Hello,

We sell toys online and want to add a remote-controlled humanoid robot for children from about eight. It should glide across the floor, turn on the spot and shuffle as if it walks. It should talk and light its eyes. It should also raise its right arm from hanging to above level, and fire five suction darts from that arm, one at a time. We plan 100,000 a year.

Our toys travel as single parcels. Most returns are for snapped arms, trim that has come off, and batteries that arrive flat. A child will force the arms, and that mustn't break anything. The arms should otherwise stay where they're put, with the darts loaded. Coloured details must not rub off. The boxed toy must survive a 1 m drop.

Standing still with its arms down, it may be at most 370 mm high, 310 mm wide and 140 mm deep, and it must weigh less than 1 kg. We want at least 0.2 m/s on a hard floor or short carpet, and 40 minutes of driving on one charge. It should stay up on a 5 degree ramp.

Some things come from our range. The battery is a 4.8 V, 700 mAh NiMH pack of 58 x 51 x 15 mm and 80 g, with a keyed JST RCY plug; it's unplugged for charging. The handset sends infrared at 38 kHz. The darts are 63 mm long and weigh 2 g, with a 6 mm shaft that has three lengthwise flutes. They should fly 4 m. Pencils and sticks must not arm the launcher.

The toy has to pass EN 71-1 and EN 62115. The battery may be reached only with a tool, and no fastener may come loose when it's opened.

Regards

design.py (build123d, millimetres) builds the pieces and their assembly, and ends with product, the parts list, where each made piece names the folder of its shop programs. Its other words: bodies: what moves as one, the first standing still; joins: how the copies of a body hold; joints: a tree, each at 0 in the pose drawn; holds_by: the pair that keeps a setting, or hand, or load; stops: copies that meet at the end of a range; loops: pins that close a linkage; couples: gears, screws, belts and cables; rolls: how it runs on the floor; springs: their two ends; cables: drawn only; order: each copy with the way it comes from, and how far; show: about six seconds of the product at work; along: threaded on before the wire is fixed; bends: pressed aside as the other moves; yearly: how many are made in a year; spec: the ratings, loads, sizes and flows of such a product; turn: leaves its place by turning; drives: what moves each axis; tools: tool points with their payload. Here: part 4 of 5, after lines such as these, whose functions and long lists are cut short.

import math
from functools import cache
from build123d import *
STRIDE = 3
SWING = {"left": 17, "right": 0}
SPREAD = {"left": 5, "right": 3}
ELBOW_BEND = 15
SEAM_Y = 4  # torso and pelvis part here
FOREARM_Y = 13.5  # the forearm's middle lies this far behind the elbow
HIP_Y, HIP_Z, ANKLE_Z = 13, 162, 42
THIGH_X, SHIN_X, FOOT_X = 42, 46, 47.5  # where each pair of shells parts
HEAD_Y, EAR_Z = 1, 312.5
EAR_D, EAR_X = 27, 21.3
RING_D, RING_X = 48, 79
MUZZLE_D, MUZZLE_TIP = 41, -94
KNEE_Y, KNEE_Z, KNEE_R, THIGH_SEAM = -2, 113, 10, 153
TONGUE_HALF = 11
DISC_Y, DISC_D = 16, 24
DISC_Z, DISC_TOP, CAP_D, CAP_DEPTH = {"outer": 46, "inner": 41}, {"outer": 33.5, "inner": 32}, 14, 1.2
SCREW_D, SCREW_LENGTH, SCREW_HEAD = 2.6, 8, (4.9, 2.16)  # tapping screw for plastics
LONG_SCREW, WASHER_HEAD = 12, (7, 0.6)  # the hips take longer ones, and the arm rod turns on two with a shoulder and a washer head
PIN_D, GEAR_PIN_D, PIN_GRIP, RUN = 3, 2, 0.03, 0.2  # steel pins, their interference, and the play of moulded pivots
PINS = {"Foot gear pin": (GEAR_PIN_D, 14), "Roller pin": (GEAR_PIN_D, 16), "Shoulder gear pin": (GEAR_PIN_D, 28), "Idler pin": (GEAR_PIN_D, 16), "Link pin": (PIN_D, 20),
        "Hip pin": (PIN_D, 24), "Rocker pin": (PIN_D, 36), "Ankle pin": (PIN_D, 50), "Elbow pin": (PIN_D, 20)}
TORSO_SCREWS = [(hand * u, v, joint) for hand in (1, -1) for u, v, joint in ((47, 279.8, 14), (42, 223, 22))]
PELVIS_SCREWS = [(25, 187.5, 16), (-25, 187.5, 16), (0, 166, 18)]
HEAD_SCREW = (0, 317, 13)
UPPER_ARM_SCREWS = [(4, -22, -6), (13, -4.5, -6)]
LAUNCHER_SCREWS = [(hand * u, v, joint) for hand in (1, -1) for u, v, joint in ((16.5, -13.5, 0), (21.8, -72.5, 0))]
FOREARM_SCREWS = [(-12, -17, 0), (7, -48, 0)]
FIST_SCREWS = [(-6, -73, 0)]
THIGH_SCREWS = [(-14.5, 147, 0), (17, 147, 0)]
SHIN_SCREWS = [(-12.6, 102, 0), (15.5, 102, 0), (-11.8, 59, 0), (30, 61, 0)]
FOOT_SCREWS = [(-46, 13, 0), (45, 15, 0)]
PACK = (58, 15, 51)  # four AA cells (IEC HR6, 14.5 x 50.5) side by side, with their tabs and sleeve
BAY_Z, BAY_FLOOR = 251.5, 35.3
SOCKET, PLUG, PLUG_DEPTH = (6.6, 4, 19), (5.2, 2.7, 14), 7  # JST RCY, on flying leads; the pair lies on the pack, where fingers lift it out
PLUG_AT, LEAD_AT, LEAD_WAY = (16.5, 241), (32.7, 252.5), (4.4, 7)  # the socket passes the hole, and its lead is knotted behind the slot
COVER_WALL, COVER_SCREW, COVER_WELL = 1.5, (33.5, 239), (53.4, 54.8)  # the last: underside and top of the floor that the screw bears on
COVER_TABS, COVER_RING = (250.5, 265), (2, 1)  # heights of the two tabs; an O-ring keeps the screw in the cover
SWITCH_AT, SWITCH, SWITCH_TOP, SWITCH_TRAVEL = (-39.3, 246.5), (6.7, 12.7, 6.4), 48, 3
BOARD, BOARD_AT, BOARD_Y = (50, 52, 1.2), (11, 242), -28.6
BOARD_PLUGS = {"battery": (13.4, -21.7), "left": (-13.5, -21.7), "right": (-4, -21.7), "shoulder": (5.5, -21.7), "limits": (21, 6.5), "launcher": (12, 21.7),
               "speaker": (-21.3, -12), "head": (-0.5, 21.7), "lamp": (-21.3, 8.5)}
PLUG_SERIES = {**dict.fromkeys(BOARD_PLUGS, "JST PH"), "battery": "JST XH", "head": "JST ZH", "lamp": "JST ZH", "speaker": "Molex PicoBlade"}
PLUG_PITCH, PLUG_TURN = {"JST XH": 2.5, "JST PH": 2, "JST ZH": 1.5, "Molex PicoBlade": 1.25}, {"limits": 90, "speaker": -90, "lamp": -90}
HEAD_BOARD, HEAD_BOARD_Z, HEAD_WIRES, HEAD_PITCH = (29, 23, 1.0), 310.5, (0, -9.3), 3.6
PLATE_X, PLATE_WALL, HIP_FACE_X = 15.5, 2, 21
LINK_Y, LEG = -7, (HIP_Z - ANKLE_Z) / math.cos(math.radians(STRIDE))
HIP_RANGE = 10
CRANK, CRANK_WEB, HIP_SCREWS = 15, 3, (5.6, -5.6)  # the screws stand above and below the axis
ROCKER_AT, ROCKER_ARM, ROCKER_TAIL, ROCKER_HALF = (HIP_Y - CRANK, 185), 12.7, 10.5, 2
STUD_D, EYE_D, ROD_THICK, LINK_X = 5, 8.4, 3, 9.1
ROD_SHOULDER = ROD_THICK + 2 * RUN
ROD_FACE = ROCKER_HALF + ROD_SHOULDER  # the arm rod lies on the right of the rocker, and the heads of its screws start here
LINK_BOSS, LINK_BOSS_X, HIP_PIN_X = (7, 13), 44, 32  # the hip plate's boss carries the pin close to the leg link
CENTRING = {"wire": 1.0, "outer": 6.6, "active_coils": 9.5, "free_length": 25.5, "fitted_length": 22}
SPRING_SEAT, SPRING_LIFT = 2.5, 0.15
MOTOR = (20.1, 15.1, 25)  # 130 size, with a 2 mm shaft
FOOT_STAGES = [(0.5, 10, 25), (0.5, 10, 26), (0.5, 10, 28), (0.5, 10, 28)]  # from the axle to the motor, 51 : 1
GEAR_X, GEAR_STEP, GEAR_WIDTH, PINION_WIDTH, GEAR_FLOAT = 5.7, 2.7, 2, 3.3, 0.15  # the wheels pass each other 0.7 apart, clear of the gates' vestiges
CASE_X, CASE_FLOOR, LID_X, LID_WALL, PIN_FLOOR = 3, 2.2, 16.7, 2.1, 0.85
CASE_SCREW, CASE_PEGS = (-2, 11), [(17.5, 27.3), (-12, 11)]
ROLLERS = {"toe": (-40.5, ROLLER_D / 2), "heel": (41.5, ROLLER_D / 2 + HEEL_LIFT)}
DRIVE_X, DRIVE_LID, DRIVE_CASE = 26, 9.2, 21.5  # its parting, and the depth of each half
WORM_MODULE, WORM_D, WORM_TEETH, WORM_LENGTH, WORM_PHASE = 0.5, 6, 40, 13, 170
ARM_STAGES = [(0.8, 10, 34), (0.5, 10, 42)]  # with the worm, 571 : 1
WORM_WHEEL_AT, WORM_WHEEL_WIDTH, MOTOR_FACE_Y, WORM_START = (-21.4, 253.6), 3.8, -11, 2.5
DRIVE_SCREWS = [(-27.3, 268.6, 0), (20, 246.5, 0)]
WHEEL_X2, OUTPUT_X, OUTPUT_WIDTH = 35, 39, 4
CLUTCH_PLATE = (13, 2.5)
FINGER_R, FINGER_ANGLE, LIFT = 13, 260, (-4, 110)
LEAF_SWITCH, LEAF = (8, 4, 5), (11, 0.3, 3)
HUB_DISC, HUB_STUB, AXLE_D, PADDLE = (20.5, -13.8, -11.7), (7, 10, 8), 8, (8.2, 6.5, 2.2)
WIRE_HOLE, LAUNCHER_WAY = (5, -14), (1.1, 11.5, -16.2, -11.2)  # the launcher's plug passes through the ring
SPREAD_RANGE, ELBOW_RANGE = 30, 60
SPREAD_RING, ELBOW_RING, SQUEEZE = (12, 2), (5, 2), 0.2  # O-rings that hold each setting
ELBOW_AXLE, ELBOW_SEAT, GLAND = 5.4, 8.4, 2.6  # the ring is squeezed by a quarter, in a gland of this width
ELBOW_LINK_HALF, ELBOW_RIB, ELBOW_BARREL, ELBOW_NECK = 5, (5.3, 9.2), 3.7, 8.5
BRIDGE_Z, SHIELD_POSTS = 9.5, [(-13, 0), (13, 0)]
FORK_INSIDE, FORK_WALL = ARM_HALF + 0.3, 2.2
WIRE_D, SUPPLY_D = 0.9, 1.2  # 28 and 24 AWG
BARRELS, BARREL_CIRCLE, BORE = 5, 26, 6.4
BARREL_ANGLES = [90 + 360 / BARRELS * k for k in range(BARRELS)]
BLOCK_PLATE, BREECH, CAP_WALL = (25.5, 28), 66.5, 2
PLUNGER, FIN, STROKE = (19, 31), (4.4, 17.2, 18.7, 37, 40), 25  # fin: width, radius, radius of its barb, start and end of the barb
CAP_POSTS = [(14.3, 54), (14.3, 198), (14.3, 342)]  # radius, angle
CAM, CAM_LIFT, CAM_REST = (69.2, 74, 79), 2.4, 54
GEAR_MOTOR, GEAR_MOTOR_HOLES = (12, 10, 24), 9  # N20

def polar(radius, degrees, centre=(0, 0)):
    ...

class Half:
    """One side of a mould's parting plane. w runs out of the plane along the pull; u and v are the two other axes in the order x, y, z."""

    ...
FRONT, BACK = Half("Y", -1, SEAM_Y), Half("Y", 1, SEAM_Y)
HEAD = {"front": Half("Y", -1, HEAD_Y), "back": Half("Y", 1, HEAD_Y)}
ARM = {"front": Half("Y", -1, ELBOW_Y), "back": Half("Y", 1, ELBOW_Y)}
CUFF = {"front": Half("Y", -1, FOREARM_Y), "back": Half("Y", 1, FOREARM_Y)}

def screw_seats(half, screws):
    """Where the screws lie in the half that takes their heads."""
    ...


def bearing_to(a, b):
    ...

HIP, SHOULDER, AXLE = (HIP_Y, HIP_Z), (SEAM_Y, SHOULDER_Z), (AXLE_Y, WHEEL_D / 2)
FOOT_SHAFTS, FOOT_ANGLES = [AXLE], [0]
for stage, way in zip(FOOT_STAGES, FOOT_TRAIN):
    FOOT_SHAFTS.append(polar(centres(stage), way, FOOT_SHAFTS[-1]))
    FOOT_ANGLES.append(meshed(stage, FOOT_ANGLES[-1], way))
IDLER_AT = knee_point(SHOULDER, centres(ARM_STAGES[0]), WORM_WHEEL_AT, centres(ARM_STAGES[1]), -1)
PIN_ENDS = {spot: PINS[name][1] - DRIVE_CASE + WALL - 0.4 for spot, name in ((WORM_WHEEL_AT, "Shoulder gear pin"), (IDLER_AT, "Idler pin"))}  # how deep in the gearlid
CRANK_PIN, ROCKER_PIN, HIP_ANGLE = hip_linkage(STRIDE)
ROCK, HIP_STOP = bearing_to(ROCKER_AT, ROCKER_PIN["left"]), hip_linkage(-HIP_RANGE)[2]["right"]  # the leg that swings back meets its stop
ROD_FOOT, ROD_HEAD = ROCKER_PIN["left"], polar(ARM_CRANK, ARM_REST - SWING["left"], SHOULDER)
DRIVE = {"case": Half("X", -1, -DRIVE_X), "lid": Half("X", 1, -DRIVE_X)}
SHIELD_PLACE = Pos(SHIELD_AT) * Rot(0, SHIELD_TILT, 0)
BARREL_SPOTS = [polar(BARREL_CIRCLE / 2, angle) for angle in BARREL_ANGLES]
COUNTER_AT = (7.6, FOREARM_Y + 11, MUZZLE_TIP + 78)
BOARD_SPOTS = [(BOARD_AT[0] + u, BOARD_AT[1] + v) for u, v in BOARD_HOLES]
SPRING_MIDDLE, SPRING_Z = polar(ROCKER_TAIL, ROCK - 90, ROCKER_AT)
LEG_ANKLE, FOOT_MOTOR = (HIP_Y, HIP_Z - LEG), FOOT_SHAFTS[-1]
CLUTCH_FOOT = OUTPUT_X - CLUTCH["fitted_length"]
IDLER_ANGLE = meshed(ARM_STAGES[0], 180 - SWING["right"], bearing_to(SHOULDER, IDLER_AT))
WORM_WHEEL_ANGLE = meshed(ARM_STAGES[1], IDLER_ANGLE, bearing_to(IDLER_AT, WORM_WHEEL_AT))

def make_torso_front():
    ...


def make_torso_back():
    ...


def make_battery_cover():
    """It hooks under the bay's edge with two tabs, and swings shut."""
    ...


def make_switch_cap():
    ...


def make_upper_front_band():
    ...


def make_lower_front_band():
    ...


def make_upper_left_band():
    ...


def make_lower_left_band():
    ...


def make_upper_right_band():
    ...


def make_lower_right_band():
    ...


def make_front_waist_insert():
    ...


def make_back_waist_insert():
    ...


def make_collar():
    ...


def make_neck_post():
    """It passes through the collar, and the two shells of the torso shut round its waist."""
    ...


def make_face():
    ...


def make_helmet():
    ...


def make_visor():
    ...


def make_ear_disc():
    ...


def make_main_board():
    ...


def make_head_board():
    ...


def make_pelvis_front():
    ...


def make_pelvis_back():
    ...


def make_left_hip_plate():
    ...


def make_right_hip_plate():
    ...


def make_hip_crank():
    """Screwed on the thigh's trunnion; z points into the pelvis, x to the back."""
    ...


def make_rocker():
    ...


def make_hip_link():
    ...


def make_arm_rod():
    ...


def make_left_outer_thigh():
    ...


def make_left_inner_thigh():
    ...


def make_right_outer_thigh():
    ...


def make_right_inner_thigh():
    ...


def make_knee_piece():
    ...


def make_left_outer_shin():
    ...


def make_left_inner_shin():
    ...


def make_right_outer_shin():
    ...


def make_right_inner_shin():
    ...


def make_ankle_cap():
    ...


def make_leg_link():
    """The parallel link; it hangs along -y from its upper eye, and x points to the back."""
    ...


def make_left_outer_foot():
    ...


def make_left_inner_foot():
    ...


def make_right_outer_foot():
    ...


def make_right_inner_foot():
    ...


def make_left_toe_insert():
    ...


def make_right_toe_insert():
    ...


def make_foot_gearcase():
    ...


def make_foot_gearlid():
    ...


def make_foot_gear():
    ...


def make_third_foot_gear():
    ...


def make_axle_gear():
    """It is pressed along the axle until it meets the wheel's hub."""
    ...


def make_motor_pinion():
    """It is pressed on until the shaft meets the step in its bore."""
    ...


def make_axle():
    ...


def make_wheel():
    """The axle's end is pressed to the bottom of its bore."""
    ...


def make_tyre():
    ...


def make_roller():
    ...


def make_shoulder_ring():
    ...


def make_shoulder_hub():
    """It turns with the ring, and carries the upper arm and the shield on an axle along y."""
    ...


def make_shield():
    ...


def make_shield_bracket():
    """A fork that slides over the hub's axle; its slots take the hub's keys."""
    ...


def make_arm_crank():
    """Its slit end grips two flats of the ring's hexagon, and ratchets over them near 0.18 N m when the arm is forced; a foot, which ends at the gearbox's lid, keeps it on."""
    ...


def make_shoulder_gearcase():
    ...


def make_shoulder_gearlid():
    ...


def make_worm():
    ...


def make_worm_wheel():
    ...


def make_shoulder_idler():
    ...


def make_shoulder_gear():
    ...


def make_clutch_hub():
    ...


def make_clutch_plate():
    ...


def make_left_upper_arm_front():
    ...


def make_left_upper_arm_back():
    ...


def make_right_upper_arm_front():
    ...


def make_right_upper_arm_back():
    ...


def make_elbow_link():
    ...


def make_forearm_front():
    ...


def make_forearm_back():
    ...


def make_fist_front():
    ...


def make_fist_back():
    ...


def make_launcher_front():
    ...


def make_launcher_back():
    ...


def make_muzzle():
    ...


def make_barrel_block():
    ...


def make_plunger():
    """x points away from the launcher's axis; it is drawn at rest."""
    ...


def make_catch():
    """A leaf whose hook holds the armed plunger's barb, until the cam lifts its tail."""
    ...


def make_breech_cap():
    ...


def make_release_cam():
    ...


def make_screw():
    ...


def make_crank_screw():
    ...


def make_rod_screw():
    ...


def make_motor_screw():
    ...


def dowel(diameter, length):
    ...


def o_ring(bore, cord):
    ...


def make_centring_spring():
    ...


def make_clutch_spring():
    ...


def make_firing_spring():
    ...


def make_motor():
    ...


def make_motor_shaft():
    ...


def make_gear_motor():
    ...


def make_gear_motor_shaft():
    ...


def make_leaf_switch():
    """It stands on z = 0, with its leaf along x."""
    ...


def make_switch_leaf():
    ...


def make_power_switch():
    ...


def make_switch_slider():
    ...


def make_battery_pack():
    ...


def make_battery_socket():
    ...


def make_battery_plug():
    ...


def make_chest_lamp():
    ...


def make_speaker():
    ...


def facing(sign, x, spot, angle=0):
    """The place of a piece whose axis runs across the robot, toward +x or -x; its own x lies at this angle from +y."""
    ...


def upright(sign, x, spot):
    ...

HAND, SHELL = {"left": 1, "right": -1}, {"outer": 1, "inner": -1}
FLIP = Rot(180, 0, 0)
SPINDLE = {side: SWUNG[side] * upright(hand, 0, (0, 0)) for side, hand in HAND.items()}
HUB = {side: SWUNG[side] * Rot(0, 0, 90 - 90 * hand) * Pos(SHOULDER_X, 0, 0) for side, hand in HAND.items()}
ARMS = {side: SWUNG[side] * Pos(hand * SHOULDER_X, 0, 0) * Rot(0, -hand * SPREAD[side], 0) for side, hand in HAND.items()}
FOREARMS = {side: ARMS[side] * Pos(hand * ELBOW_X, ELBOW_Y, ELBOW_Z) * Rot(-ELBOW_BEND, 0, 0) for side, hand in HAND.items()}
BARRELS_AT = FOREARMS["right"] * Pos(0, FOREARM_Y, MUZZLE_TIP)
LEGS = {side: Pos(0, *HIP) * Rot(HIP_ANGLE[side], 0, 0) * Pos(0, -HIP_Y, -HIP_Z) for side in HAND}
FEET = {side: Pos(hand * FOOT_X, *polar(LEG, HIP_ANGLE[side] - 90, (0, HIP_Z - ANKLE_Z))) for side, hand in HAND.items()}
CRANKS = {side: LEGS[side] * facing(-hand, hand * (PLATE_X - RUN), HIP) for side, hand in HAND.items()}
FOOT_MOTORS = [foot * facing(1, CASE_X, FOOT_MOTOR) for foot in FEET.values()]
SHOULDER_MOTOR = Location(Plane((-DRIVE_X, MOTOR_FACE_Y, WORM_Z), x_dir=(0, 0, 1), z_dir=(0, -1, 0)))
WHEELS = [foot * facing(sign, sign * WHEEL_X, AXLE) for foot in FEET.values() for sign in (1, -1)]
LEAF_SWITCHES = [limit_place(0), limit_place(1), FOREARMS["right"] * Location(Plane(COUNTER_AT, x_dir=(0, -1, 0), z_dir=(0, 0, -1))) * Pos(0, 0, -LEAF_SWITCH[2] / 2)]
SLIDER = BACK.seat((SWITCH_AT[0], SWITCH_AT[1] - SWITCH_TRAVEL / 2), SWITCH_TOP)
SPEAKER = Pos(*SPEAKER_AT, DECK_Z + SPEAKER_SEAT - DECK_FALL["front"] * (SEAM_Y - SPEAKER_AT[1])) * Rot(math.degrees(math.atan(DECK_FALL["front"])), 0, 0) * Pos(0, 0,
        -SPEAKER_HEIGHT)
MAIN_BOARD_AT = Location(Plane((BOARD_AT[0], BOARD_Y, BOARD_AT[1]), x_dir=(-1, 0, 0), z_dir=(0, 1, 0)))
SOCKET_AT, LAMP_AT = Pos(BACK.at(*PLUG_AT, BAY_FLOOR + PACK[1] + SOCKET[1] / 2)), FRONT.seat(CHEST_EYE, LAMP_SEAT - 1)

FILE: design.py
HEAD_BOARD_AT = HEAD["front"].seat((0, HEAD_BOARD_Z), HEAD_SCREW[2])
CENTRING_AT = [Half("Y", sign, SPRING_MIDDLE).seat((0, SPRING_Z), SPRING_SEAT + SPRING_LIFT) for sign in (-1, 1)]
ROD_X = RUN + ROD_THICK / 2 - ROD_FACE


def foot_gear_place(side, shaft):
    return FEET[side] * facing(1, GEAR_X + (3 - shaft) * GEAR_STEP, FOOT_SHAFTS[shaft], FOOT_ANGLES[shaft])


def leg_screws(parting, screws):
    return [LEGS[side] * seat for side, hand in HAND.items() for seat in screw_seats(Half("X", -hand, hand * parting), screws)]


def on_legs(parting, depths, spots):
    """Four places: the outer and the inner side of each leg."""
    return [LEGS[side] * upright(hand * sign, hand * (parting + sign * depths[shell]), spots[shell]) for side, hand in HAND.items() for shell, sign in SHELL.items()]


if __name__ == "__main__":
    screw, crank_screw, rod_screw, motor_screw = make_screw(), make_crank_screw(), make_rod_screw(), make_motor_screw()
    pins = {name: dowel(*size) for name, size in PINS.items()}
    ear_disc, knee_piece, ankle_cap, leg_link, hip_crank, hip_link = make_ear_disc(), make_knee_piece(), make_ankle_cap(), make_leg_link(), make_hip_crank(), make_hip_link()
    left_toe_insert, right_toe_insert, gearcase, gearlid = make_left_toe_insert(), make_right_toe_insert(), make_foot_gearcase(), make_foot_gearlid()
    foot_gear, third_foot_gear, axle_gear, motor_pinion = make_foot_gear(), make_third_foot_gear(), make_axle_gear(), make_motor_pinion()
    axle, wheel, tyre, roller = make_axle(), make_wheel(), make_tyre(), make_roller()
    ring, hub, shield, bracket, elbow_link = make_shoulder_ring(), make_shoulder_hub(), make_shield(), make_shield_bracket(), make_elbow_link()
    plunger, catch, firing_spring, centring_spring = make_plunger(), make_catch(), make_firing_spring(), make_centring_spring()
    motor, motor_shaft, leaf_switch, switch_leaf = make_motor(), make_motor_shaft(), make_leaf_switch(), make_switch_leaf()
    spread_ring, elbow_ring = o_ring(*SPREAD_RING), o_ring(*ELBOW_RING)
    assembly = Compound(children=[
        Location() * make_torso_front(),  # Torso front-1
        Location() * make_torso_back(),  # Torso back-1
        *[seat * screw for seat in screw_seats(BACK, TORSO_SCREWS)],  # Torso screw
        Location() * make_upper_front_band(),  # Upper front band-1
        Location() * make_lower_front_band(),  # Lower front band-1
        Location() * make_upper_left_band(),  # Upper left band-1
        Location() * make_lower_left_band(),  # Lower left band-1
        Location() * make_upper_right_band(),  # Upper right band-1
        Location() * make_lower_right_band(),  # Lower right band-1
        Location() * make_front_waist_insert(),  # Front waist insert-1
        Location() * make_back_waist_insert(),  # Back waist insert-1
        Location() * make_battery_cover(),  # Battery cover-1
        BACK.seat(COVER_SCREW, COVER_WELL[1]) * screw,  # Cover screw-1
        BACK.seat(COVER_SCREW, COVER_WELL[0] - 0.6) * o_ring(*COVER_RING),  # Cover ring-1
        Pos(BACK.at(0, BAY_Z, BAY_FLOOR + PACK[1] / 2)) * make_battery_pack(),  # Battery pack-1
        SOCKET_AT * make_battery_socket(),  # Battery socket-1
        SOCKET_AT * Pos(0, 0, SOCKET[2] - PLUG_DEPTH) * make_battery_plug(),  # Battery plug-1
        LAMP_AT * make_chest_lamp(),  # Chest lamp-1
        BACK.seat(SWITCH_AT, SWITCH_TOP) * make_power_switch(),  # Power switch-1
        SLIDER * make_switch_slider(),  # Switch slider-1
        SLIDER * Pos(0, 0, 0.1) * make_switch_cap(),  # Switch cap-1
        SPEAKER * make_speaker(),  # Speaker-1
        MAIN_BOARD_AT * make_main_board(),  # Main board-1
        *[BACK.seat(spot, BOARD_Y + BOARD[2] - SEAM_Y) * screw for spot in BOARD_SPOTS[:2]],  # Board screw
        Location() * make_collar(),  # Collar-1
        Location() * make_neck_post(),  # Neck post-1
        Location() * make_face(),  # Face-1

        Location() * make_helmet(),  # Helmet-1
        Location() * make_visor(),  # Visor-1
        HEAD_BOARD_AT * make_head_board(),  # Head board-1
        screw_seats(HEAD["back"], [HEAD_SCREW])[0] * screw,  # Head screw-1
        *[upright(hand, hand * EAR_X, (HEAD_Y, EAR_Z)) * ear_disc for hand in HAND.values()],  # Ear disc
        Location() * make_pelvis_front(),  # Pelvis front-1
        Location() * make_pelvis_back(),  # Pelvis back-1
        *[seat * screw for seat in screw_seats(BACK, PELVIS_SCREWS)],  # Pelvis screw
        Location() * make_left_hip_plate(),  # Left hip plate-1
        Location() * make_right_hip_plate(),  # Right hip plate-1
        *[facing(hand, hand * HIP_PIN_X, (LINK_Y, HIP_Z)) * pins["Hip pin"] for hand in HAND.values()],  # Hip pin
        facing(1, -PINS["Rocker pin"][1] / 2, ROCKER_AT) * pins["Rocker pin"],  # Rocker pin-1
        Pos(0, *ROCKER_AT) * Rot(ROCK, 0, 0) * make_rocker(),  # Rocker-1
        *[place * centring_spring for place in CENTRING_AT],  # Centring spring
        *[facing(1, hand * (LINK_X + ROD_THICK / 2), CRANK_PIN[side], bearing_to(CRANK_PIN[side], ROCKER_PIN[side])) * hip_link for side, hand in HAND.items()],  # Hip link
        facing(1, ROD_X, ROD_FOOT, bearing_to(ROD_FOOT, ROD_HEAD)) * make_arm_rod(),  # Arm rod-1
        *[facing(-1, -ROD_FACE, spot) * rod_screw for spot in (ROD_FOOT, ROD_HEAD)],  # Rod screw
        *[place * hip_crank for place in CRANKS.values()],  # Hip crank
        *[place * Pos(0, v, CRANK_WEB) * crank_screw for place in CRANKS.values() for v in HIP_SCREWS],  # Crank screw
        LEGS["left"] * make_left_outer_thigh(),  # Left outer thigh-1
        LEGS["left"] * make_left_inner_thigh(),  # Left inner thigh-1
        LEGS["right"] * make_right_outer_thigh(),  # Right outer thigh-1
        LEGS["right"] * make_right_inner_thigh(),  # Right inner thigh-1
        *[place * screw for place in leg_screws(THIGH_X, THIGH_SCREWS)],  # Thigh screw
        *[place * knee_piece for place in on_legs(THIGH_X, dict.fromkeys(SHELL, TONGUE_HALF), dict.fromkeys(SHELL, (KNEE_Y, KNEE_Z)))],  # Knee piece
        LEGS["left"] * make_left_outer_shin(),  # Left outer shin-1
        LEGS["left"] * make_left_inner_shin(),  # Left inner shin-1
        LEGS["right"] * make_right_outer_shin(),  # Right outer shin-1
        LEGS["right"] * make_right_inner_shin(),  # Right inner shin-1
        *[place * screw for place in leg_screws(SHIN_X, SHIN_SCREWS)],  # Shin screw
        *[place * Pos(0, 0, -CAP_DEPTH) * ankle_cap for place in on_legs(SHIN_X, DISC_TOP, {shell: (DISC_Y, z) for shell, z in DISC_Z.items()})],  # Ankle cap
        *[Pos(0, LINK_Y - HIP_Y, 0) * LEGS[side] * facing(1, hand * FOOT_X, HIP) * leg_link for side, hand in HAND.items()],  # Leg link
        FEET["left"] * make_left_outer_foot(),  # Left outer foot-1
        FEET["left"] * make_left_inner_foot(),  # Left inner foot-1
        FEET["right"] * make_right_outer_foot(),  # Right outer foot-1
        FEET["right"] * make_right_inner_foot(),  # Right inner foot-1
        *[FEET[side] * seat * screw for side, hand in HAND.items() for seat in screw_seats(Half("X", -hand), FOOT_SCREWS)],  # Foot screw
        *[foot * left_toe_insert for foot in FEET.values()],  # Left toe insert
        *[foot * right_toe_insert for foot in FEET.values()],  # Right toe insert
        *[foot * facing(1, -PINS["Ankle pin"][1] / 2, (HIP_Y, ANKLE_Z)) * pins["Ankle pin"] for foot in FEET.values()],  # Ankle pin
        *[foot * facing(1, -PINS["Link pin"][1] / 2, (LINK_Y, ANKLE_Z)) * pins["Link pin"] for foot in FEET.values()],  # Link pin
        *[foot * facing(1, -PINS["Roller pin"][1] / 2, spot) * pins["Roller pin"] for foot in FEET.values() for spot in ROLLERS.values()],  # Roller pin
        *[foot * facing(1, 0, spot) * roller for foot in FEET.values() for spot in ROLLERS.values()],  # Roller
        *[foot * gearcase for foot in FEET.values()],  # Foot gearcase
        *[foot * gearlid for foot in FEET.values()],  # Foot gearlid
        *[foot * facing(1, LID_X + LID_WALL, CASE_SCREW) * screw for foot in FEET.values()],  # Gearlid screw
        *[foot * facing(1, CASE_X + PIN_FLOOR, spot) * pins["Foot gear pin"] for foot in FEET.values() for spot in FOOT_SHAFTS[1:4]],  # Foot gear pin
        *[place * motor for place in (*FOOT_MOTORS, SHOULDER_MOTOR)],  # Motor
        *[place * motor_shaft for place in (*FOOT_MOTORS, SHOULDER_MOTOR)],  # Motor shaft
        *[place * Pos(0, 0, CASE_FLOOR + RUN) * Rot(0, 0, FOOT_ANGLES[4]) * motor_pinion for place in FOOT_MOTORS],  # Motor pinion
        *[foot_gear_place(side, shaft) * foot_gear for side in HAND for shaft in (3, 2)],  # Foot gear
        *[foot_gear_place(side, 1) * third_foot_gear for side in HAND],  # Third foot gear
        *[foot_gear_place(side, 0) * axle_gear for side in HAND],  # Axle gear
        *[foot * facing(1, 0, AXLE) * axle for foot in FEET.values()],  # Axle
        *[place * wheel for place in WHEELS],  # Wheel
        *[place * tyre for place in WHEELS],  # Tyre
        Location() * make_shoulder_gearcase(),  # Shoulder gearcase-1
        Location() * make_shoulder_gearlid(),  # Shoulder gearlid-1
        *[seat * screw for seat in screw_seats(DRIVE["lid"], DRIVE_SCREWS)],  # Gearbox screw
        facing(-1, PIN_ENDS[WORM_WHEEL_AT] - DRIVE_X, WORM_WHEEL_AT) * pins["Shoulder gear pin"],  # Shoulder gear pin-1
        facing(-1, PIN_ENDS[IDLER_AT] - DRIVE_X, IDLER_AT) * pins["Idler pin"],  # Idler pin-1
        SHOULDER_MOTOR * Pos(0, 0, WORM_START) * Rot(0, 0, WORM_PHASE) * make_worm(),  # Worm-1
        facing(-1, WORM_WHEEL_WIDTH / 2 - DRIVE_X, WORM_WHEEL_AT, WORM_WHEEL_ANGLE) * make_worm_wheel(),  # Worm wheel-1
        facing(-1, -WHEEL_X2, IDLER_AT, IDLER_ANGLE) * make_shoulder_idler(),  # Shoulder idler-1
        SPINDLE["right"] * make_shoulder_gear(),  # Shoulder gear-1
        SPINDLE["right"] * make_clutch_hub(),  # Clutch hub-1
        SPINDLE["right"] * Pos(0, 0, CLUTCH_FOOT) * make_clutch_spring(),  # Clutch spring-1
        SPINDLE["right"] * Pos(0, 0, CLUTCH_FOOT) * make_clutch_plate(),  # Clutch plate-1
        SPINDLE["right"] * Pos(0, 0, CLUTCH_FOOT - CLUTCH_PLATE[1]) * FLIP * screw,  # Clutch screw-1
        *[place * leaf_switch for place in LEAF_SWITCHES],  # Leaf switch
        *[place * switch_leaf for place in LEAF_SWITCHES],  # Switch leaf
        SPINDLE["left"] * make_arm_crank(),  # Arm crank-1
        *[place * ring for place in SPINDLE.values()],  # Shoulder ring
        *[place * Pos(0, 0, RING_X - HUB_STUB[2] - 1.9) * FLIP * screw for place in SPINDLE.values()],  # Ring screw
        *[place * hub for place in HUB.values()],  # Shoulder hub
        *[place * SHIELD_PLACE * bracket for place in HUB.values()],  # Shield bracket
        *[place * SHIELD_PLACE * shield for place in HUB.values()],  # Shield
        *[place * SHIELD_PLACE * Pos(*spot, BRIDGE_Z) * FLIP * screw for place in HUB.values() for spot in SHIELD_POSTS],  # Shield screw
        *[ARMS[side] * Half("Y", sign).seat((0, 0), FORK_INSIDE + FORK_WALL) * screw for side in HAND for sign in (-1, 1)],  # Pivot screw
        *[arm * Half("Y", 1).seat((0, 0), PADDLE[2] + SPREAD_RING[1] * (1 - SQUEEZE) / 2) * spread_ring for arm in ARMS.values()],  # Spread ring
        ARMS["left"] * make_left_upper_arm_front(),  # Left upper arm front-1
        ARMS["left"] * make_left_upper_arm_back(),  # Left upper arm back-1
        ARMS["right"] * make_right_upper_arm_front(),  # Right upper arm front-1
        ARMS["right"] * make_right_upper_arm_back(),  # Right upper arm back-1
        *[ARMS[side] * seat * screw for side, hand in HAND.items() for seat in screw_seats(ARM["back"], [(hand * u, v, joint) for u, v, joint in UPPER_ARM_SCREWS])],  # Upper arm screw
        *[forearm * elbow_link for forearm in FOREARMS.values()],  # Elbow link
        *[forearm * facing(1, sign * (ELBOW_LINK_HALF + GLAND / 2), (0, 0)) * elbow_ring for forearm in FOREARMS.values() for sign in (1, -1)],  # Elbow ring
        *[forearm * facing(1, -PINS["Elbow pin"][1] / 2, (0, 0)) * pins["Elbow pin"] for forearm in FOREARMS.values()],  # Elbow pin
        FOREARMS["left"] * make_forearm_front(),  # Forearm front-1
        FOREARMS["left"] * make_forearm_back(),  # Forearm back-1
        *[FOREARMS["left"] * seat * screw for seat in screw_seats(CUFF["back"], FOREARM_SCREWS)],  # Forearm screw
        FOREARMS["left"] * make_fist_front(),  # Fist front-1
        FOREARMS["left"] * make_fist_back(),  # Fist back-1
        FOREARMS["left"] * screw_seats(CUFF["front"], FIST_SCREWS)[0] * screw,  # Fist screw-1
        FOREARMS["right"] * make_launcher_front(),  # Launcher front-1
        FOREARMS["right"] * make_launcher_back(),  # Launcher back-1
        *[FOREARMS["right"] * seat * screw for seat in screw_seats(CUFF["back"], LAUNCHER_SCREWS)],  # Launcher screw
        BARRELS_AT * make_muzzle(),  # Muzzle-1
        BARRELS_AT * make_barrel_block(),  # Barrel block-1
        *[BARRELS_AT * Rot(0, 0, angle) * plunger for angle in BARREL_ANGLES],  # Plunger
        *[BARRELS_AT * Rot(0, 0, angle) * catch for angle in BARREL_ANGLES],  # Catch
        *[BARRELS_AT * Pos(*spot, PLUNGER[1]) * firing_spring for spot in BARREL_SPOTS],  # Firing spring
        BARRELS_AT * make_breech_cap(),  # Breech cap-1
        *[BARRELS_AT * Pos(*polar(*post), BREECH + CAP_WALL) * screw for post in CAP_POSTS],  # Breech screw
        BARRELS_AT * Pos(0, 0, BREECH) * make_gear_motor(),  # Gear motor-1
        BARRELS_AT * Pos(0, 0, BREECH) * Rot(0, 0, CAM_REST) * make_gear_motor_shaft(),  # Gear motor shaft-1
        *[BARRELS_AT * Pos(sign * GEAR_MOTOR_HOLES / 2, 0, BREECH + CAP_WALL) * motor_screw for sign in (1, -1)],  # Motor screw
        BARRELS_AT * Rot(0, 0, CAM_REST) * make_release_cam(),  # Release cam-1
    ])


# ---------------------------------------------------------------- the product
def made(finish, *names, material="ABS", **more):
    return {name: {"folder": name.lower().replace(" ", "_"), "material": material, "finish": finish, **more} for name in names}


def bought(label, *names, **more):
    return {name: {"bought": label, **more} for name in names}


def copies(name, count):
    return [f"{name}-{k + 1}" for k in range(count)]


def own(side, name, count=1):
    """One side's copies of a piece that both sides have."""
    first = count * list(HAND).index(side)
    return copies(name, 2 * count)[first:first + count]


def one(side, name):
    return own(side, name)[0]


def handed(side, name):
    return f"{side.capitalize()} {name}-1"


def point(place, *spot):
    return [round(c, 3) for c in (place * Pos(*spot)).position]


def heading(place, *way):
    return [round(c, 5) for c in (place * Pos(*way)).position - place.position]


def hinge(name, on, at, axis=(1, 0, 0), moves=None, **more):
    return {"name": name, "type": "hinge", "on": on, "moves": moves or name, "at": list(at), "axis": list(axis), **more}


def meshing(follows, drive, stage, between):
    return {"follows": follows, "drive": drive, "ratio": -stage[2] / stage[1], "between": between}


def put(names, way=None, travel=60, place=Location()):
    return {"put": [names] if isinstance(names, str) else names, **({"from": heading(place, *way), "travel": travel} if way else {})}


def group(name, *steps):
    return {"group": name, "steps": list(steps)}


LEFT, RIGHT, AHEAD, BEHIND, ABOVE, BELOW = (1, 0, 0), (-1, 0, 0), (0, -1, 0), (0, 1, 0), (0, 0, 1), (0, 0, -1)
WHITE, BLUE, DARK, NATURAL, POM = "white plastic", "#0a50c8 plastic", "#3c3c40 plastic", "#f0ece0 plastic", "acetal (POM)"
LIMBS = [f"{side.capitalize()} {shell} " for side in HAND for shell in SHELL]
BANDS = {side: [f"{tier} {place} band-1" for tier in ("Upper", "Lower") for place in places] for side, places in (("front", ["front"]), ("back", ["left", "right"]))}
FOOT_HALVES = {side: [handed(side, f"{shell} foot") for shell in list(SHELL)[::hand]] for side, hand in HAND.items()}  # the one at +x first
SCREWED = ("Torso", "Cover", "Board", "Head", "Pelvis", "Thigh", "Shin", "Foot", "Gearlid", "Gearbox", "Clutch", "Ring", "Shield", "Pivot", "Upper arm",
           "Forearm", "Fist", "Launcher", "Breech")
PLUNGERS, GEARBOX_PINS = [f"plunger {k + 1}" for k in range(BARRELS)], ["Shoulder gear pin-1", "Idler pin-1"]


def leg_bodies(side):
    shells = [handed(side, f"{shell} {part}") for shell in SHELL for part in ("thigh", "shin")]
    leg = [*shells, *own(side, "Thigh screw", 2), *own(side, "Shin screw", 4), *own(side, "Knee piece", 2), *own(side, "Ankle cap", 2), one(side, "Hip crank"),
           *own(side, "Crank screw", len(HIP_SCREWS))]
    foot = [*FOOT_HALVES[side], *own(side, "Foot screw", 2), *own(side, "Roller pin", 2), *own(side, "Foot gear pin", 3),
            *(one(side, name) for name in ("Left toe insert", "Right toe insert", "Ankle pin", "Link pin", "Foot gearcase", "Foot gearlid", "Gearlid screw", "Motor"))]
    bodies = {"leg": leg, "foot": foot, "leg link": own(side, "Leg link"), "hip link": own(side, "Hip link"),
              "axle": [one(side, "Axle"), one(side, "Axle gear"), *own(side, "Wheel", 2), *own(side, "Tyre", 2)],
              "gear 1": own(side, "Third foot gear"), "gear 2": own(side, "Foot gear", 2)[1:], "gear 3": own(side, "Foot gear", 2)[:1],
              "rotor": [one(side, "Motor shaft"), one(side, "Motor pinion")],
              "toe roller": own(side, "Roller", 2)[:1], "heel roller": own(side, "Roller", 2)[1:]}
    return {f"{side} {name}": members for name, members in bodies.items()}


def arm_bodies(side, shoulder, forearm):
    shoulder = [*shoulder, *(one(side, name) for name in ("Shoulder ring", "Ring screw", "Shoulder hub", "Shield bracket", "Shield")), *own(side, "Shield screw", 2),
                *own(side, "Pivot screw", 2)]
    upper = [handed(side, "upper arm front"), handed(side, "upper arm back"), *own(side, "Upper arm screw", 2), one(side, "Spread ring"), *own(side, "Elbow ring", 2)]
    return {f"{side} shoulder": shoulder, f"{side} upper arm": upper, f"{side} forearm": [one(side, "Elbow link"), one(side, "Elbow pin"), *forearm]}


def leg_joints(side):
    hand, foot, stride = HAND[side], FEET[side], {"range": [-HIP_RANGE - STRIDE, HIP_STOP - STRIDE], "holds_by": "load"}
    shafts = zip(("axle", "gear 1", "gear 2", "gear 3", "rotor"), FOOT_SHAFTS)
    return [
        hinge(f"{side} hip", "body", (hand * PLATE_X, *HIP), moves=f"{side} leg", **(stride if side == "left" else {})),
        hinge(f"{side} ankle", f"{side} leg", point(foot, 0, HIP_Y, ANKLE_Z), moves=f"{side} foot"),
        hinge(f"{side} leg link", "body", (hand * FOOT_X, LINK_Y, HIP_Z)),
        hinge(f"{side} hip link", "rocker", (hand * LINK_X, *ROCKER_PIN[side])),
        *(hinge(f"{side} {name}", f"{side} foot", point(foot, 0, *spot)) for name, spot in shafts),
        *(hinge(f"{side} {name} roller", f"{side} foot", point(foot, 0, *spot)) for name, spot in ROLLERS.items()),
    ]


def arm_joints(side):
    hand = HAND[side]
    return [
        hinge(f"{side} spread", f"{side} shoulder", point(ARMS[side], 0, 0, 0), heading(ARMS[side], 0, -hand, 0), f"{side} upper arm",
              range=[-SPREAD[side], SPREAD_RANGE - SPREAD[side]], holds_by=[one(side, "Spread ring"), one(side, "Shoulder hub")]),
        hinge(f"{side} elbow", f"{side} upper arm", point(FOREARMS[side], 0, 0, 0), heading(ARMS[side], *RIGHT), f"{side} forearm",
              range=[-ELBOW_BEND, ELBOW_RANGE - ELBOW_BEND], holds_by=[own(side, "Elbow ring", 2)[0], one(side, "Elbow link")]),
    ]


def arm_stops(side):
    front, back, hub, link = handed(side, "upper arm front"), handed(side, "upper arm back"), one(side, "Shoulder hub"), one(side, "Elbow link")
    return [*({"joint": f"{side} spread", "at": at - SPREAD[side], "between": [back, hub]} for at in (0, SPREAD_RANGE)),
            *({"joint": f"{side} elbow", "at": at - ELBOW_BEND, "between": [link, half]} for at, half in ((0, back), (ELBOW_RANGE, front)))]


def foot_couples(side):
    bodies, gears = ("axle", "gear 1", "gear 2", "gear 3",
                     "rotor"), [one(side, "Axle gear"), one(side, "Third foot gear"), *own(side, "Foot gear", 2)[::-1], one(side, "Motor pinion")]
    return [meshing(f"{side} {bodies[k + 1]}", f"{side} {bodies[k]}", stage, [gears[k + 1], gears[k]]) for k, stage in enumerate(FOOT_STAGES)]


def side_joins(side):
    outer, inner = FOOT_HALVES[side]
    return [
        [one(side, "Hip pin"), handed(side, "hip plate"), "press"], [one(side, "Motor pinion"), one(side, "Motor shaft"), "press"],
        [one(side, "Axle gear"), one(side, "Axle"), "press"],
        *([pin, one(side, "Foot gearcase"), "press"] for pin in own(side, "Foot gear pin", 3)),
        *(pair for wheel, tyre in zip(own(side, "Wheel", 2), own(side, "Tyre", 2)) for pair in ([wheel, one(side, "Axle"), "press"], [tyre, wheel, "press"])),
        [one(side, "Left toe insert"), outer, "glue"], [one(side, "Right toe insert"), inner, "glue"], [one(side, "Ear disc"), "Helmet-1", "glue"],
        *([knee, handed(side, f"{shell} thigh"), "glue"] for knee, shell in zip(own(side, "Knee piece", 2), SHELL)),
        *([cap, handed(side, f"{shell} shin"), "glue"] for cap, shell in zip(own(side, "Ankle cap", 2), SHELL)),
    ]


def leg_steps(side):
    """Gearbox, foot and leg are built lying on their sides; every shell screw goes in from the inner side."""
    inward, outward = (RIGHT, LEFT)[::HAND[side]]
    wheels = [group(f"{side} wheel {k}", put(wheel), put(tyre, way, 10))
              for k, (wheel, tyre, way) in enumerate(zip(own(side, "Wheel", 2), own(side, "Tyre", 2), (LEFT, RIGHT)))]
    axle = group(f"{side} axle", wheels[0], put(f"@{side} wheel 0"), *(put(one(side, name), RIGHT) for name in ("Axle", "Foot gearlid", "Axle gear")))
    gears = [*own(side, "Foot gear", 2), one(side, "Third foot gear"), f"@{side} axle", one(side, "Gearlid screw")]
    gearbox = group(f"{side} gearbox", put(one(side, "Foot gearcase")), put([one(side, "Motor"), one(side, "Motor shaft")], RIGHT), put(one(side, "Motor pinion"), LEFT),
                    put(own(side, "Foot gear pin", 3), LEFT), axle,
                    *(put(name, LEFT) for name in gears), wheels[1], put(f"@{side} wheel 1", RIGHT))
    foot = group(f"{side} foot", put(FOOT_HALVES[side][0]), gearbox, put(f"@{side} gearbox", RIGHT, 70), put([*own(side, "Roller pin", 2), one(side, "Link pin")], RIGHT),
                 put([*own(side, "Roller", 2), one(side, "Leg link")], RIGHT),
                 put(FOOT_HALVES[side][1], RIGHT), put(own(side, "Foot screw", 2), inward), put(one(side, "Left toe insert"), LEFT),
                 put(one(side, "Right toe insert"), RIGHT), put(one(side, "Ankle pin"), inward, 70))
    plate = group(f"{side} hip plate", put(handed(side, "hip plate")), put(one(side, "Hip pin"), outward))
    trim = [put(name, way) for k, (shell, way) in enumerate(zip(SHELL, (outward, inward)))
            for name in (own(side, "Ankle cap", 2)[k], own(side, "Knee piece", 2)[k])]
    return group(f"{side} leg", put(handed(side, "outer shin")), put(handed(side, "outer thigh"), inward), foot, put(f"@{side} foot", inward, 80),
                 put(handed(side, "inner thigh"), inward), put(handed(side, "inner shin"), inward),
                 put([*own(side, "Thigh screw", 2), *own(side, "Shin screw", 4)], inward), *trim, plate, put(f"@{side} hip plate", inward),
                 put(one(side, "Hip crank"), inward), put(own(side, "Crank screw", len(HIP_SCREWS)), inward))


def arm_steps(side, *forearm):
    arm, shield, rings = ARMS[side], HUB[side] * SHIELD_PLACE, own(side, "Elbow ring", 2)
    link = group(f"{side} elbow", put(one(side, "Elbow link")), put(one(side, "Elbow pin"), LEFT, 30, arm), put(rings[0], LEFT, 20, arm), put(rings[1], RIGHT, 20, arm))
    pad = group(f"{side} shield", put(one(side, "Shield")), put(one(side, "Shield bracket"), BELOW, 50, shield), put(own(side, "Shield screw", 2), BELOW, 50, shield))
    return group(f"{side} arm", put(handed(side, "upper arm back")), put(one(side, "Spread ring"), AHEAD, 50, arm), put(one(side, "Shoulder hub"), AHEAD, 50, arm), link,
                 put(f"@{side} elbow", AHEAD, 50, arm),
                 put(handed(side, "upper arm front"), AHEAD, 30, arm), put(own(side, "Upper arm screw", 2), BEHIND, 30, arm), *forearm, pad,
                 put(f"@{side} shield", ABOVE, 60, shield),
                 *(put(screw, way, 60, arm) for screw, way in zip(own(side, "Pivot screw", 2), (AHEAD, BEHIND))),
                 *(put(one(side, name), RIGHT, 60, HUB[side]) for name in ("Shoulder ring", "Ring screw")))


def in_forearm(side, *moves):
    return [put(names, way, 90, FOREARMS[side]) for names, way in moves]


FIST_STEPS = group("fist", put("Fist back-1"), *in_forearm("left", ("Fist front-1", AHEAD), ("Fist screw-1", AHEAD)))
BREECH_STEPS = group("breech", put("Breech cap-1"), *in_forearm("right", (["Gear motor-1", "Gear motor shaft-1"], BELOW), (copies("Motor screw", 2), ABOVE)))
BARREL_STEPS = group("barrels", put("Barrel block-1"), *in_forearm("right", (copies("Plunger", BARRELS), ABOVE), (copies("Catch", BARRELS), ABOVE),
                                                                   (copies("Firing spring", BARRELS), ABOVE)), BREECH_STEPS,
                     *in_forearm("right", ("@breech", ABOVE), (copies("Breech screw", len(CAP_POSTS)), ABOVE), ("Release cam-1", ABOVE)))
COUNTER_STEPS = group("launcher back", put("Launcher back-1"), BARREL_STEPS, *in_forearm("right", (["Leaf switch-3", "Switch leaf-3"], AHEAD), ("@barrels", AHEAD)))


def on(body, place, *spots):
    return [(body, Vector(point(place, *spot))) for spot in spots]


def in_body(*spots):
    return on("body", Location(), *spots)


def in_launcher(*spots):
    return on("right forearm", FOREARMS["right"], *spots)


def plugged(name, pole):
    """A wire that leaves a socket on the main board; its pole is counted from the socket's middle."""
    spot = polar(pole * PLUG_PITCH[PLUG_SERIES[name]], PLUG_TURN.get(name, 0), BOARD_PLUGS[name])
    return on("body", MAIN_BOARD_AT, (*spot, BOARD[2]), (*spot, BOARD[2] + 7))


def directions(stations):
    steps = [(b - a).normalized() for (_, a), (_, b) in zip(stations, stations[1:])]
    return [(a + b).normalized() for a, b in zip([steps[0], *steps], [*steps, steps[-1]])]


def wire(colour, stations, diameter=WIRE_D):
    return {"d": diameter, "finish": f"{colour} plastic",
            "through": [[body, [round(c, 2) for c in spot], [round(c, 3) for c in way]] for (body, spot), way in zip(stations, directions(stations))]}


def beside(stations, aside, above=0):
    """The way of one wire in a bundle."""
    across, moved = Vector(RIGHT), []
    for (body, spot), way in zip(stations, directions(stations)):
        across = (across - way * across.dot(way)).normalized()
        moved.append((body, spot + across * aside + way.cross(across) * above))
    return moved


def pair(colours, socket, way, ends, poles=(-0.5, 0.5), row=0):
    """Two wires that run side by side from a socket, and part for their two terminals."""
    return [wire(colour, plugged(socket, pole) + beside(way, side * WIRE_D, row * WIRE_D) + end)
            for colour, pole, side, end in zip(colours.split(), poles, (-0.5, 0.5), ends)]


def foot_pair(side, *down_the_pelvis):
    leg = [(HAND[side] * x, y, z) for x, y, z in ((11.5, HIP_Y, HIP_Z), (26, HIP_Y, HIP_Z), (36, 10, 154), (41, 7.5, 130), (42, 7.5, 110), (43, 8, 85), (43.5, 7, 58))]
    way = in_body(*down_the_pelvis) + on(f"{side} leg", LEGS[side], *leg) + on(f"{side} foot", FEET[side], (-4.5, 5.5, 46), (-7, 3, 36), (-13, -3, 31))
    tags = [on(f"{side} foot", FEET[side], (-18, y + 4, 28), (-20, y, FOOT_MOTOR[1] + MOTOR[1] / 2)) for y in (FOOT_MOTOR[0] + 3, FOOT_MOTOR[0] - 3)]
    return pair("red black", side, way, tags)


def limit_pair(k, shift, *last):
    way = in_body((-11.5 - shift, -13, 240), (-14 - shift, -14, 227), (-26, shift - 22, 225.5), (-41, shift - 24, 228), *last)
    return pair("yellow black", "limits", way, [on("body", LEAF_SWITCHES[k], (1 - LEAF_SWITCH[0], (k - 0.5) * LEAF_SWITCH[1], z)) for z in (2.4, 4.2)], (k - 1, 1))


def head_pads(*poles):
    return [on("body", HEAD_BOARD_AT, *((HEAD_WIRES[0] + pole * HEAD_PITCH * share, HEAD_WIRES[1], z) for share, z in ((0.8, -4), (1, 0)))) for pole in poles]


PACK_LEAD = [*in_body((32, 49.5, 262.5), (32.6, 53.5, 263.6), (30, 56.6, 265.2), (26, 57, 269), (22, 56.8, 273.4), (17.8, 56.5, 272.3)), *on("body", SOCKET_AT, (0, 0, 28.5), (0, 0, 26))]
BAY_LEAD = [*on("body", SOCKET_AT, (0, 0, 0), (0, 0, -2)), *in_body((18, 56.3, 235.6), (22.3, 56.3, 235), (25.6, 56.2, 239), (27, 55.6, 244), (30.2, 53, 248.6), (32.7, 47, 251.8)),
            *in_body(*(tuple(BACK.at(*LEAD_AT, BAY_FLOOR + w)) for w in (2, -4)))]
SWITCH_BACK = (SWITCH_AT[0], SEAM_Y + SWITCH_TOP - SWITCH[2])
TO_HEAD = in_body((7, -8, 269), (1, 1.5, 279), (0, 3.8, 290), (0, 2.8, 296.6), (0, -0.5, 300.3))
TO_LAUNCHER = [*in_body((-6, -11, 270), (-15, -5, 278.5), (-34, 1, 283), (-46, 2, 285.4), (-53.5, 1, 282.5), (-57.5, -3, 273)),
               *on("right shoulder", SPINDLE["right"], (11, 3, 60), (9.8, -5.5, 64.5), (6.3, -11.5, 70.5), (*WIRE_HOLE, 76), (*WIRE_HOLE, 81)),
               *on("right upper arm", ARMS["right"], (7, -4.6, -14.6), (2.6, -3, -19), (0.6, -0.8, -25), (-2.8, 1.4, -28.3)), *in_launcher((1.8, 13, 2), (1.8, 13.3, -7))]

CABLES = [
    *(wire(colour, in_body((PACK[0] / 2 - 0.1, 47.2, 262 + 2 * side)) + beside(PACK_LEAD, 0, side * SUPPLY_D), SUPPLY_D) for colour, side in (("red", -0.5), ("black", 0.5))),
    wire("red", beside(BAY_LEAD, SUPPLY_D / 2) + in_body((29, 30.5, 248), (14, 29, 243), (-4, 30, 251), (-30, 33, 255), (-38.5, 38, 252), (*SWITCH_BACK, 250)), SUPPLY_D),
    wire("red", plugged("battery", -0.5) + in_body((-7, 0, 217), (-14, 20, 219), (-30, 31, 226), (-38, 37, 239), (*SWITCH_BACK, 243)), SUPPLY_D),
    wire("black", plugged("battery", 0.5) + in_body((2, -8, 224), (18, 8, 233), (29, 27, 245.5)) + beside(BAY_LEAD, -SUPPLY_D / 2)[::-1], SUPPLY_D),
    *pair("red black", "lamp", in_body((36, -16.5, 250.5), (39.5, -22, 250.5), (38.5, -32, 250.5), (25, -39, 250), (8, -41, 249)),
          [on("body", LAMP_AT, (x, 0, -7), (x, 0, -4)) for x in (1.2, -1.2)]),
    *pair("white grey", "speaker", in_body((31, -14, 240), (26, -13, 262)), [on("body", SPEAKER, (x, 0, -6), (x, 0, 0)) for x in (4, -4)]),
    *pair("blue red", "head", TO_HEAD, head_pads(-0.5, 1.5), (-1.5, -0.5), 0.5), *pair("green black", "head", TO_HEAD, head_pads(0.5, -1.5), (0.5, 1.5), -0.5),
    *pair("red black", "shoulder", in_body((-8.5, -2, 224), (-11, 20, 226), (-13, 30, 228.5), (-20, 30.5, 231), (-24, 22.8, 232.2)),
          [in_body((x, MOTOR_FACE_Y + MOTOR[2], 233.6)) for x in (-27.6, -29.8)]),
    *limit_pair(0, -1.2, (-50.5, -17, 229.5), (-51, 0, 229)), *limit_pair(1, 1.2, (-49, -24, 231.5), (-51, -26, 245), (-50.7, -26, 256)),
    *foot_pair("left", (18, -11, 213), (9, -8, 200), (7, -9.5, 187), (6.2, -5, 177), (6, 6, 169), (7, 12, 164)),
    *foot_pair("right", (7, -10, 214), (-8, 0, 200), (-9.5, 4, 185), (-8, 7, 172), (-7.4, 12, 163.6)),
    *pair("black yellow", "launcher", TO_LAUNCHER + in_launcher((2.3, 16.3, -13.3), (3.4, 21.5, -15)),
          [in_launcher((COUNTER_AT[0] - LEAF_SWITCH[1] / 2, 26, COUNTER_AT[2] + z)) for z in (1, -1)], (-1.5, -0.5), 0.5),
    *pair("red orange", "launcher", TO_LAUNCHER + in_launcher((2.2, 10, -12.6), (1.5, 0, -13), (0, -7.6, -13.6), (0, -11, -16.5), (0, -11.1, -23.5),
                                                        (0, -9.9, -26.8), (0, -7.4, -28.4), (0, -5.5, -33), (0, -3, -48), (0, 2, -58)),
          [in_launcher((0.7 * x, FOREARM_Y - 3, -58), (x, FOREARM_Y, MUZZLE_TIP + BREECH - GEAR_MOTOR[2])) for x in (3.5, -3.5)], (0.5, 1.5), -0.5),
]

product = {
    "name": "Defenders toy robot",
    "yearly": 100000,
    "pieces": {
        **made(WHITE, "Torso front", "Torso back", "Battery cover", "Face", "Helmet", "Pelvis front", "Pelvis back", "Left hip plate", "Right hip plate", "Shoulder ring",
               "Shield", "Forearm front", "Forearm back",
               "Launcher front", "Launcher back", "Muzzle", "Barrel block", "Breech cap", *(limb + part for limb in LIMBS for part in ("thigh", "shin", "foot"))),
        **made(NATURAL, "Shoulder gearcase", "Shoulder gearlid", "Worm wheel", "Wheel", material="PA6"),
        **made(BLUE, "Upper front band", "Upper left band", "Upper right band", "Front waist insert", "Back waist insert", "Ankle cap", "Left toe insert",
               "Right toe insert"),
        **made(DARK, "Lower front band", "Lower left band", "Lower right band", "Collar", "Neck post", "Ear disc", "Knee piece",
               "Shield bracket", "Left upper arm front",
               "Left upper arm back", "Right upper arm front", "Right upper arm back", "Elbow link", "Fist front", "Fist back"),
        **made(DARK, "Shoulder hub", material=POM),
        **made("red plastic", "Switch cap"),
        **made("#1c1c20 plastic", "Visor", material="PC"),
        **made("black rubber", "Tyre", material="TPE"),
        **made(NATURAL, "Hip crank", "Rocker", "Hip link", "Arm rod", "Arm crank", "Leg link", "Roller", "Foot gear", "Motor pinion",
               "Worm", "Shoulder idler", "Shoulder gear",
               "Foot gearcase", "Foot gearlid", "Clutch hub", "Clutch plate", "Plunger", "Release cam", material=POM),
        **made(NATURAL, "Third foot gear", "Axle gear", material="PA6-GF30"),  # the last stage takes the motor's stall
        **made(NATURAL, "Catch", material=POM, flexible=True),
        **made("steel", "Axle", material="free-cutting steel 11SMnPb30"),
        **made("steel", "Centring spring", "Clutch spring", "Firing spring", material="spring steel"),
        **made("green", "Main board", "Head board", material="FR4"),
        **bought(f"TAPPING {SCREW_D}x{SCREW_LENGTH}", *(f"{place} screw" for place in SCREWED)),
        **bought(f"TAPPING {SCREW_D}x{LONG_SCREW}", "Crank screw"),
        **bought(f"stepped tapping screw {SCREW_D} x {SCREW_LENGTH}, shoulder {STUD_D} x {ROD_SHOULDER:.1f}, washer head {WASHER_HEAD[0]}", "Rod screw", finish="zinc steel", material="steel",
                 threads=[{"male": True, "d": SCREW_D, "pitch": -0.9, "from": [0, 0, -ROD_SHOULDER], "to": [0, 0, -ROD_SHOULDER - SCREW_LENGTH]}]),
        **bought("ISO4762 M1.6x4", "Motor screw"),  # ordered with a locking patch
        **{name: {"bought": "ISO2338 {}x{}".format(*size)} for name, size in PINS.items() if name != "Hip pin"},
        **bought("ISO 8745 half-grooved pin {}x{}".format(*PINS["Hip pin"]), "Hip pin", finish="steel", material="steel"),  # its grooves bite into the hip plate
        **bought("ORING {}x{}".format(*SPREAD_RING), "Spread ring"),
        **bought("ORING {}x{}".format(*ELBOW_RING), "Elbow ring"),
        **bought("ORING {}x{}".format(*COVER_RING), "Cover ring"),
        **bought("brushed DC motor, size 130, 4.8 V 0.35 A 9000 rpm, knurled shaft, 100 nF suppressor", "Motor", finish="zinc steel", material="steel", grams=16),
        **bought("brushed DC motor, size 130, 4.8 V 0.35 A 9000 rpm, knurled shaft, 100 nF suppressor", "Motor shaft", finish="steel", material="steel", grams=0.85),
        **bought("N20 gear motor 150:1, 4.8 V 0.15 A 60 rpm", "Gear motor", finish="zinc steel", material="steel", grams=9,
                 threads=[{"male": False, "d": 1.6, "pitch": 0.35, "from": [sign * GEAR_MOTOR_HOLES / 2, 0, 0], "to": [sign * GEAR_MOTOR_HOLES / 2, 0, -3]}
                          for sign in (1, -1)]),
        **bought("N20 gear motor 150:1, 4.8 V 0.15 A 60 rpm", "Gear motor shaft", finish="steel", material="steel", grams=0.8),
        **bought("leaf switch 16 V 0.5 A", "Leaf switch", finish="black plastic", material="PA6", grams=0.3),
        **bought("leaf switch 16 V 0.5 A", "Switch leaf", finish="phosphor bronze", material="phosphor bronze", grams=0.1, flexible=True),
        **bought("slide switch with detent, 6 V 3 A", "Power switch", finish="zinc steel", material="steel", grams=1.2),
        **bought("slide switch with detent, 6 V 3 A", "Switch slider", finish="black plastic", material="PA6", grams=0.1),
        **bought("NiMH battery pack, four AA cells, 4.8 V 700 mAh", "Battery pack", finish="#2a7a3a plastic", material="steel", grams=80),
        **bought("JST RCY socket on a lead, two poles, keyed, 3 A", "Battery socket", finish="red plastic", material="PA6"),
        **bought("JST RCY plug on a lead, two poles, keyed, 3 A", "Battery plug", finish="red plastic", material="PA6"),
        **bought("LED 3", "Chest lamp", finish="#701010 plastic"),
        **bought("speaker 23 mm, 8 ohm 0.5 W", "Speaker", finish="zinc steel", material="steel", grams=3),
    },
    "bodies": {
        "body": ["Torso front-1", "Torso back-1"],
        "switch": ["Switch slider-1", "Switch cap-1"], "rocker": ["Rocker-1", "Rod screw-1"], "arm rod": ["Arm rod-1"],
        "idler": ["Shoulder idler-1"], "worm wheel": ["Worm wheel-1"], "worm": ["Worm-1", "Motor shaft-3"],
        **leg_bodies("left"), **leg_bodies("right"),
        **arm_bodies("left", ["Arm crank-1", "Rod screw-2"], ["Forearm front-1", "Forearm back-1", *copies("Forearm screw", 2), "Fist front-1", "Fist back-1", "Fist screw-1"]),
        **arm_bodies("right", ["Shoulder gear-1", "Clutch hub-1", "Clutch spring-1", "Clutch plate-1", "Clutch screw-1"],
                     ["Launcher front-1", "Launcher back-1", *copies("Launcher screw", 4), "Muzzle-1", "Barrel block-1", *copies("Catch", BARRELS),
                      *copies("Firing spring", BARRELS), "Breech cap-1", *copies("Breech screw", len(CAP_POSTS)), "Gear motor-1",
                      *copies("Motor screw", 2), "Leaf switch-3", "Switch leaf-3"]),
        "cam": ["Release cam-1", "Gear motor shaft-1"],
        **{name: [copy] for name, copy in zip(PLUNGERS, copies("Plunger", BARRELS))},
    },
    "joins": [
        *([trim, f"Torso {side}-1", "glue"] for side, bands in BANDS.items() for trim in (*bands, f"{side.capitalize()} waist insert-1")),
        ["Speaker-1", "Collar-1", "glue"], ["Chest lamp-1", "Torso front-1", "glue"],
        ["Battery plug-1", "Battery socket-1", "press"],  # a friction latch, which is pulled out for charging
        ["Power switch-1", "Torso back-1", "glue"], ["Switch cap-1", "Switch slider-1", "glue"], ["Visor-1", "Face-1", "glue"],
        *side_joins("left"), *side_joins("right"),
        *([pin, "Shoulder gearlid-1", "press"] for pin in GEARBOX_PINS),  # every gear's pin stands in blind holes at both ends
        *([switch, "Shoulder gearcase-1", "glue"] for switch in copies("Leaf switch", 2)), ["Leaf switch-3", "Launcher back-1", "glue"],
        ["Worm-1", "Motor shaft-3", "press"], ["Clutch hub-1", "Shoulder ring-2", "press"],
        ["Arm crank-1", "Shoulder ring-1", "press"],  # sprung jaws, which let go when the arm is forced
        ["Release cam-1", "Gear motor shaft-1", "press"], ["Muzzle-1", "Barrel block-1", "glue"],
        *([catch, "Barrel block-1", "press"] for catch in copies("Catch", BARRELS)),
    ],
    "joints": [
        hinge("right shoulder", "body", (-RING_X, *SHOULDER), RIGHT, range=[at - SWING["right"] for at in LIFT]),
        hinge("idler", "body", (-WHEEL_X2, *IDLER_AT), RIGHT), hinge("worm wheel", "body", (-DRIVE_X, *WORM_WHEEL_AT), RIGHT),
        hinge("worm", "body", point(SHOULDER_MOTOR, 0, 0, 0), AHEAD),
        hinge("left shoulder", "body", (RING_X, *SHOULDER), RIGHT), hinge("rocker", "body", (0, *ROCKER_AT)), hinge("arm rod", "rocker", (ROD_X, *ROD_FOOT)),
        *arm_joints("right"), *arm_joints("left"), *leg_joints("left"), *leg_joints("right"),
        hinge("cam", "right forearm", point(BARRELS_AT, 0, 0, BREECH), heading(BARRELS_AT, *ABOVE)),
        # A dart pushes its plunger back until the catch holds it; at rest the spring holds it on the block. Darts and handset are not drawn
        *({"name": name, "type": "slide", "on": "right forearm", "moves": name, "at": point(BARRELS_AT, *spot, PLUNGER[1]), "axis": heading(BARRELS_AT, *ABOVE),
           "range": [0, BREECH - FIN[4]], "holds_by": [catch, plunger]}
          for name, spot, catch, plunger in zip(PLUNGERS, BARREL_SPOTS, copies("Catch", BARRELS), copies("Plunger", BARRELS))),
        {"name": "switch", "type": "slide", "on": "body", "moves": "switch", "at": point(SLIDER, 0, 0, 0), "axis": list(ABOVE), "range": [0, SWITCH_TRAVEL],
         "holds_by": ["Switch slider-1", "Power switch-1"]},
    ],
    "stops": [
        *arm_stops("left"), *arm_stops("right"),
        *({"joint": "left hip", "at": at - STRIDE, "between": [handed(side, "inner thigh"), handed(side, "hip plate")]} for side, at in zip(HAND, (HIP_STOP, -HIP_RANGE))),
        *({"joint": name, "at": at, "between": [plunger, end]} for name, plunger in zip(PLUNGERS, copies("Plunger", BARRELS))
          for at, end in ((0, "Barrel block-1"), (BREECH - FIN[4], "Breech cap-1"))),
        *({"joint": "switch", "at": at, "between": ["Switch slider-1", "Power switch-1"]} for at in (0, SWITCH_TRAVEL)),
    ],
    "loops": [
        *({"between": [f"{side} hip link", f"{side} leg"], "at": [hand * LINK_X, *CRANK_PIN[side]], "axis": list(LEFT)} for side, hand in HAND.items()),
        *({"between": [f"{side} leg link", f"{side} foot"], "at": point(FEET[side], 0, LINK_Y, ANKLE_Z), "axis": list(LEFT)} for side in HAND),
        {"between": ["arm rod", "left shoulder"], "at": [ROD_X, *ROD_HEAD], "axis": list(LEFT)},
    ],
    "couples": [
        meshing("idler", "right shoulder", ARM_STAGES[0], ["Shoulder idler-1", "Shoulder gear-1"]),
        meshing("worm wheel", "idler", ARM_STAGES[1], ["Worm wheel-1", "Shoulder idler-1"]),
        {"follows": "worm", "drive": "worm wheel", "ratio": -WORM_TEETH, "between": ["Worm-1", "Worm wheel-1"]},
        *foot_couples("left"), *foot_couples("right"),
    ],
    "springs": [
        *({"copy": spring, "from": ["rocker", point(place, 0, 0, 0)], "to": ["body", point(place, 0, 0, CENTRING["fitted_length"])]}
          for spring, place in zip(copies("Centring spring", 2), CENTRING_AT)),
        *({"copy": spring, "from": [name, point(BARRELS_AT, *spot, PLUNGER[1])], "to": ["right forearm", point(BARRELS_AT, *spot, BREECH)]}
          for spring, name, spot in zip(copies("Firing spring", BARRELS), PLUNGERS, BARREL_SPOTS)),
    ],
    "bends": [
        *([catch, other] for catch, plunger in zip(copies("Catch", BARRELS), copies("Plunger", BARRELS)) for other in (plunger, "Breech cap-1", "Release cam-1")),
        ["Switch leaf-1", "Shoulder ring-2"], ["Switch leaf-2", "Shoulder ring-2"], ["Switch leaf-3", "Release cam-1"],
    ],
    # A 130 motor gives 1 mN m at its rated current. The greased worm and two stages pass 32 % of it, and the clutch limits the peak; a foot's four stages pass 80 %.
    # The N20 gives 0.04 N m at 60 rpm, 0.25 W of the 0.72 W that it takes, and stalls near 0.1 N m; lifting a catch takes 0.03 to 0.05 N m.
    "drives": [
        {"joint": "right shoulder", "by": ["Motor-3", "Motor shaft-3"], "rated": 0.18, "peak": 0.25, "speed": 95},
        {"joint": "cam", "by": ["Gear motor-1", "Gear motor shaft-1"], "rated": 0.04, "peak": 0.1, "speed": 360},
        *({"joint": f"{side} axle", "by": [one(side, "Motor"), one(side, "Motor shaft")], "rated": 0.04, "peak": 0.12, "speed": 1060} for side in HAND),
    ],
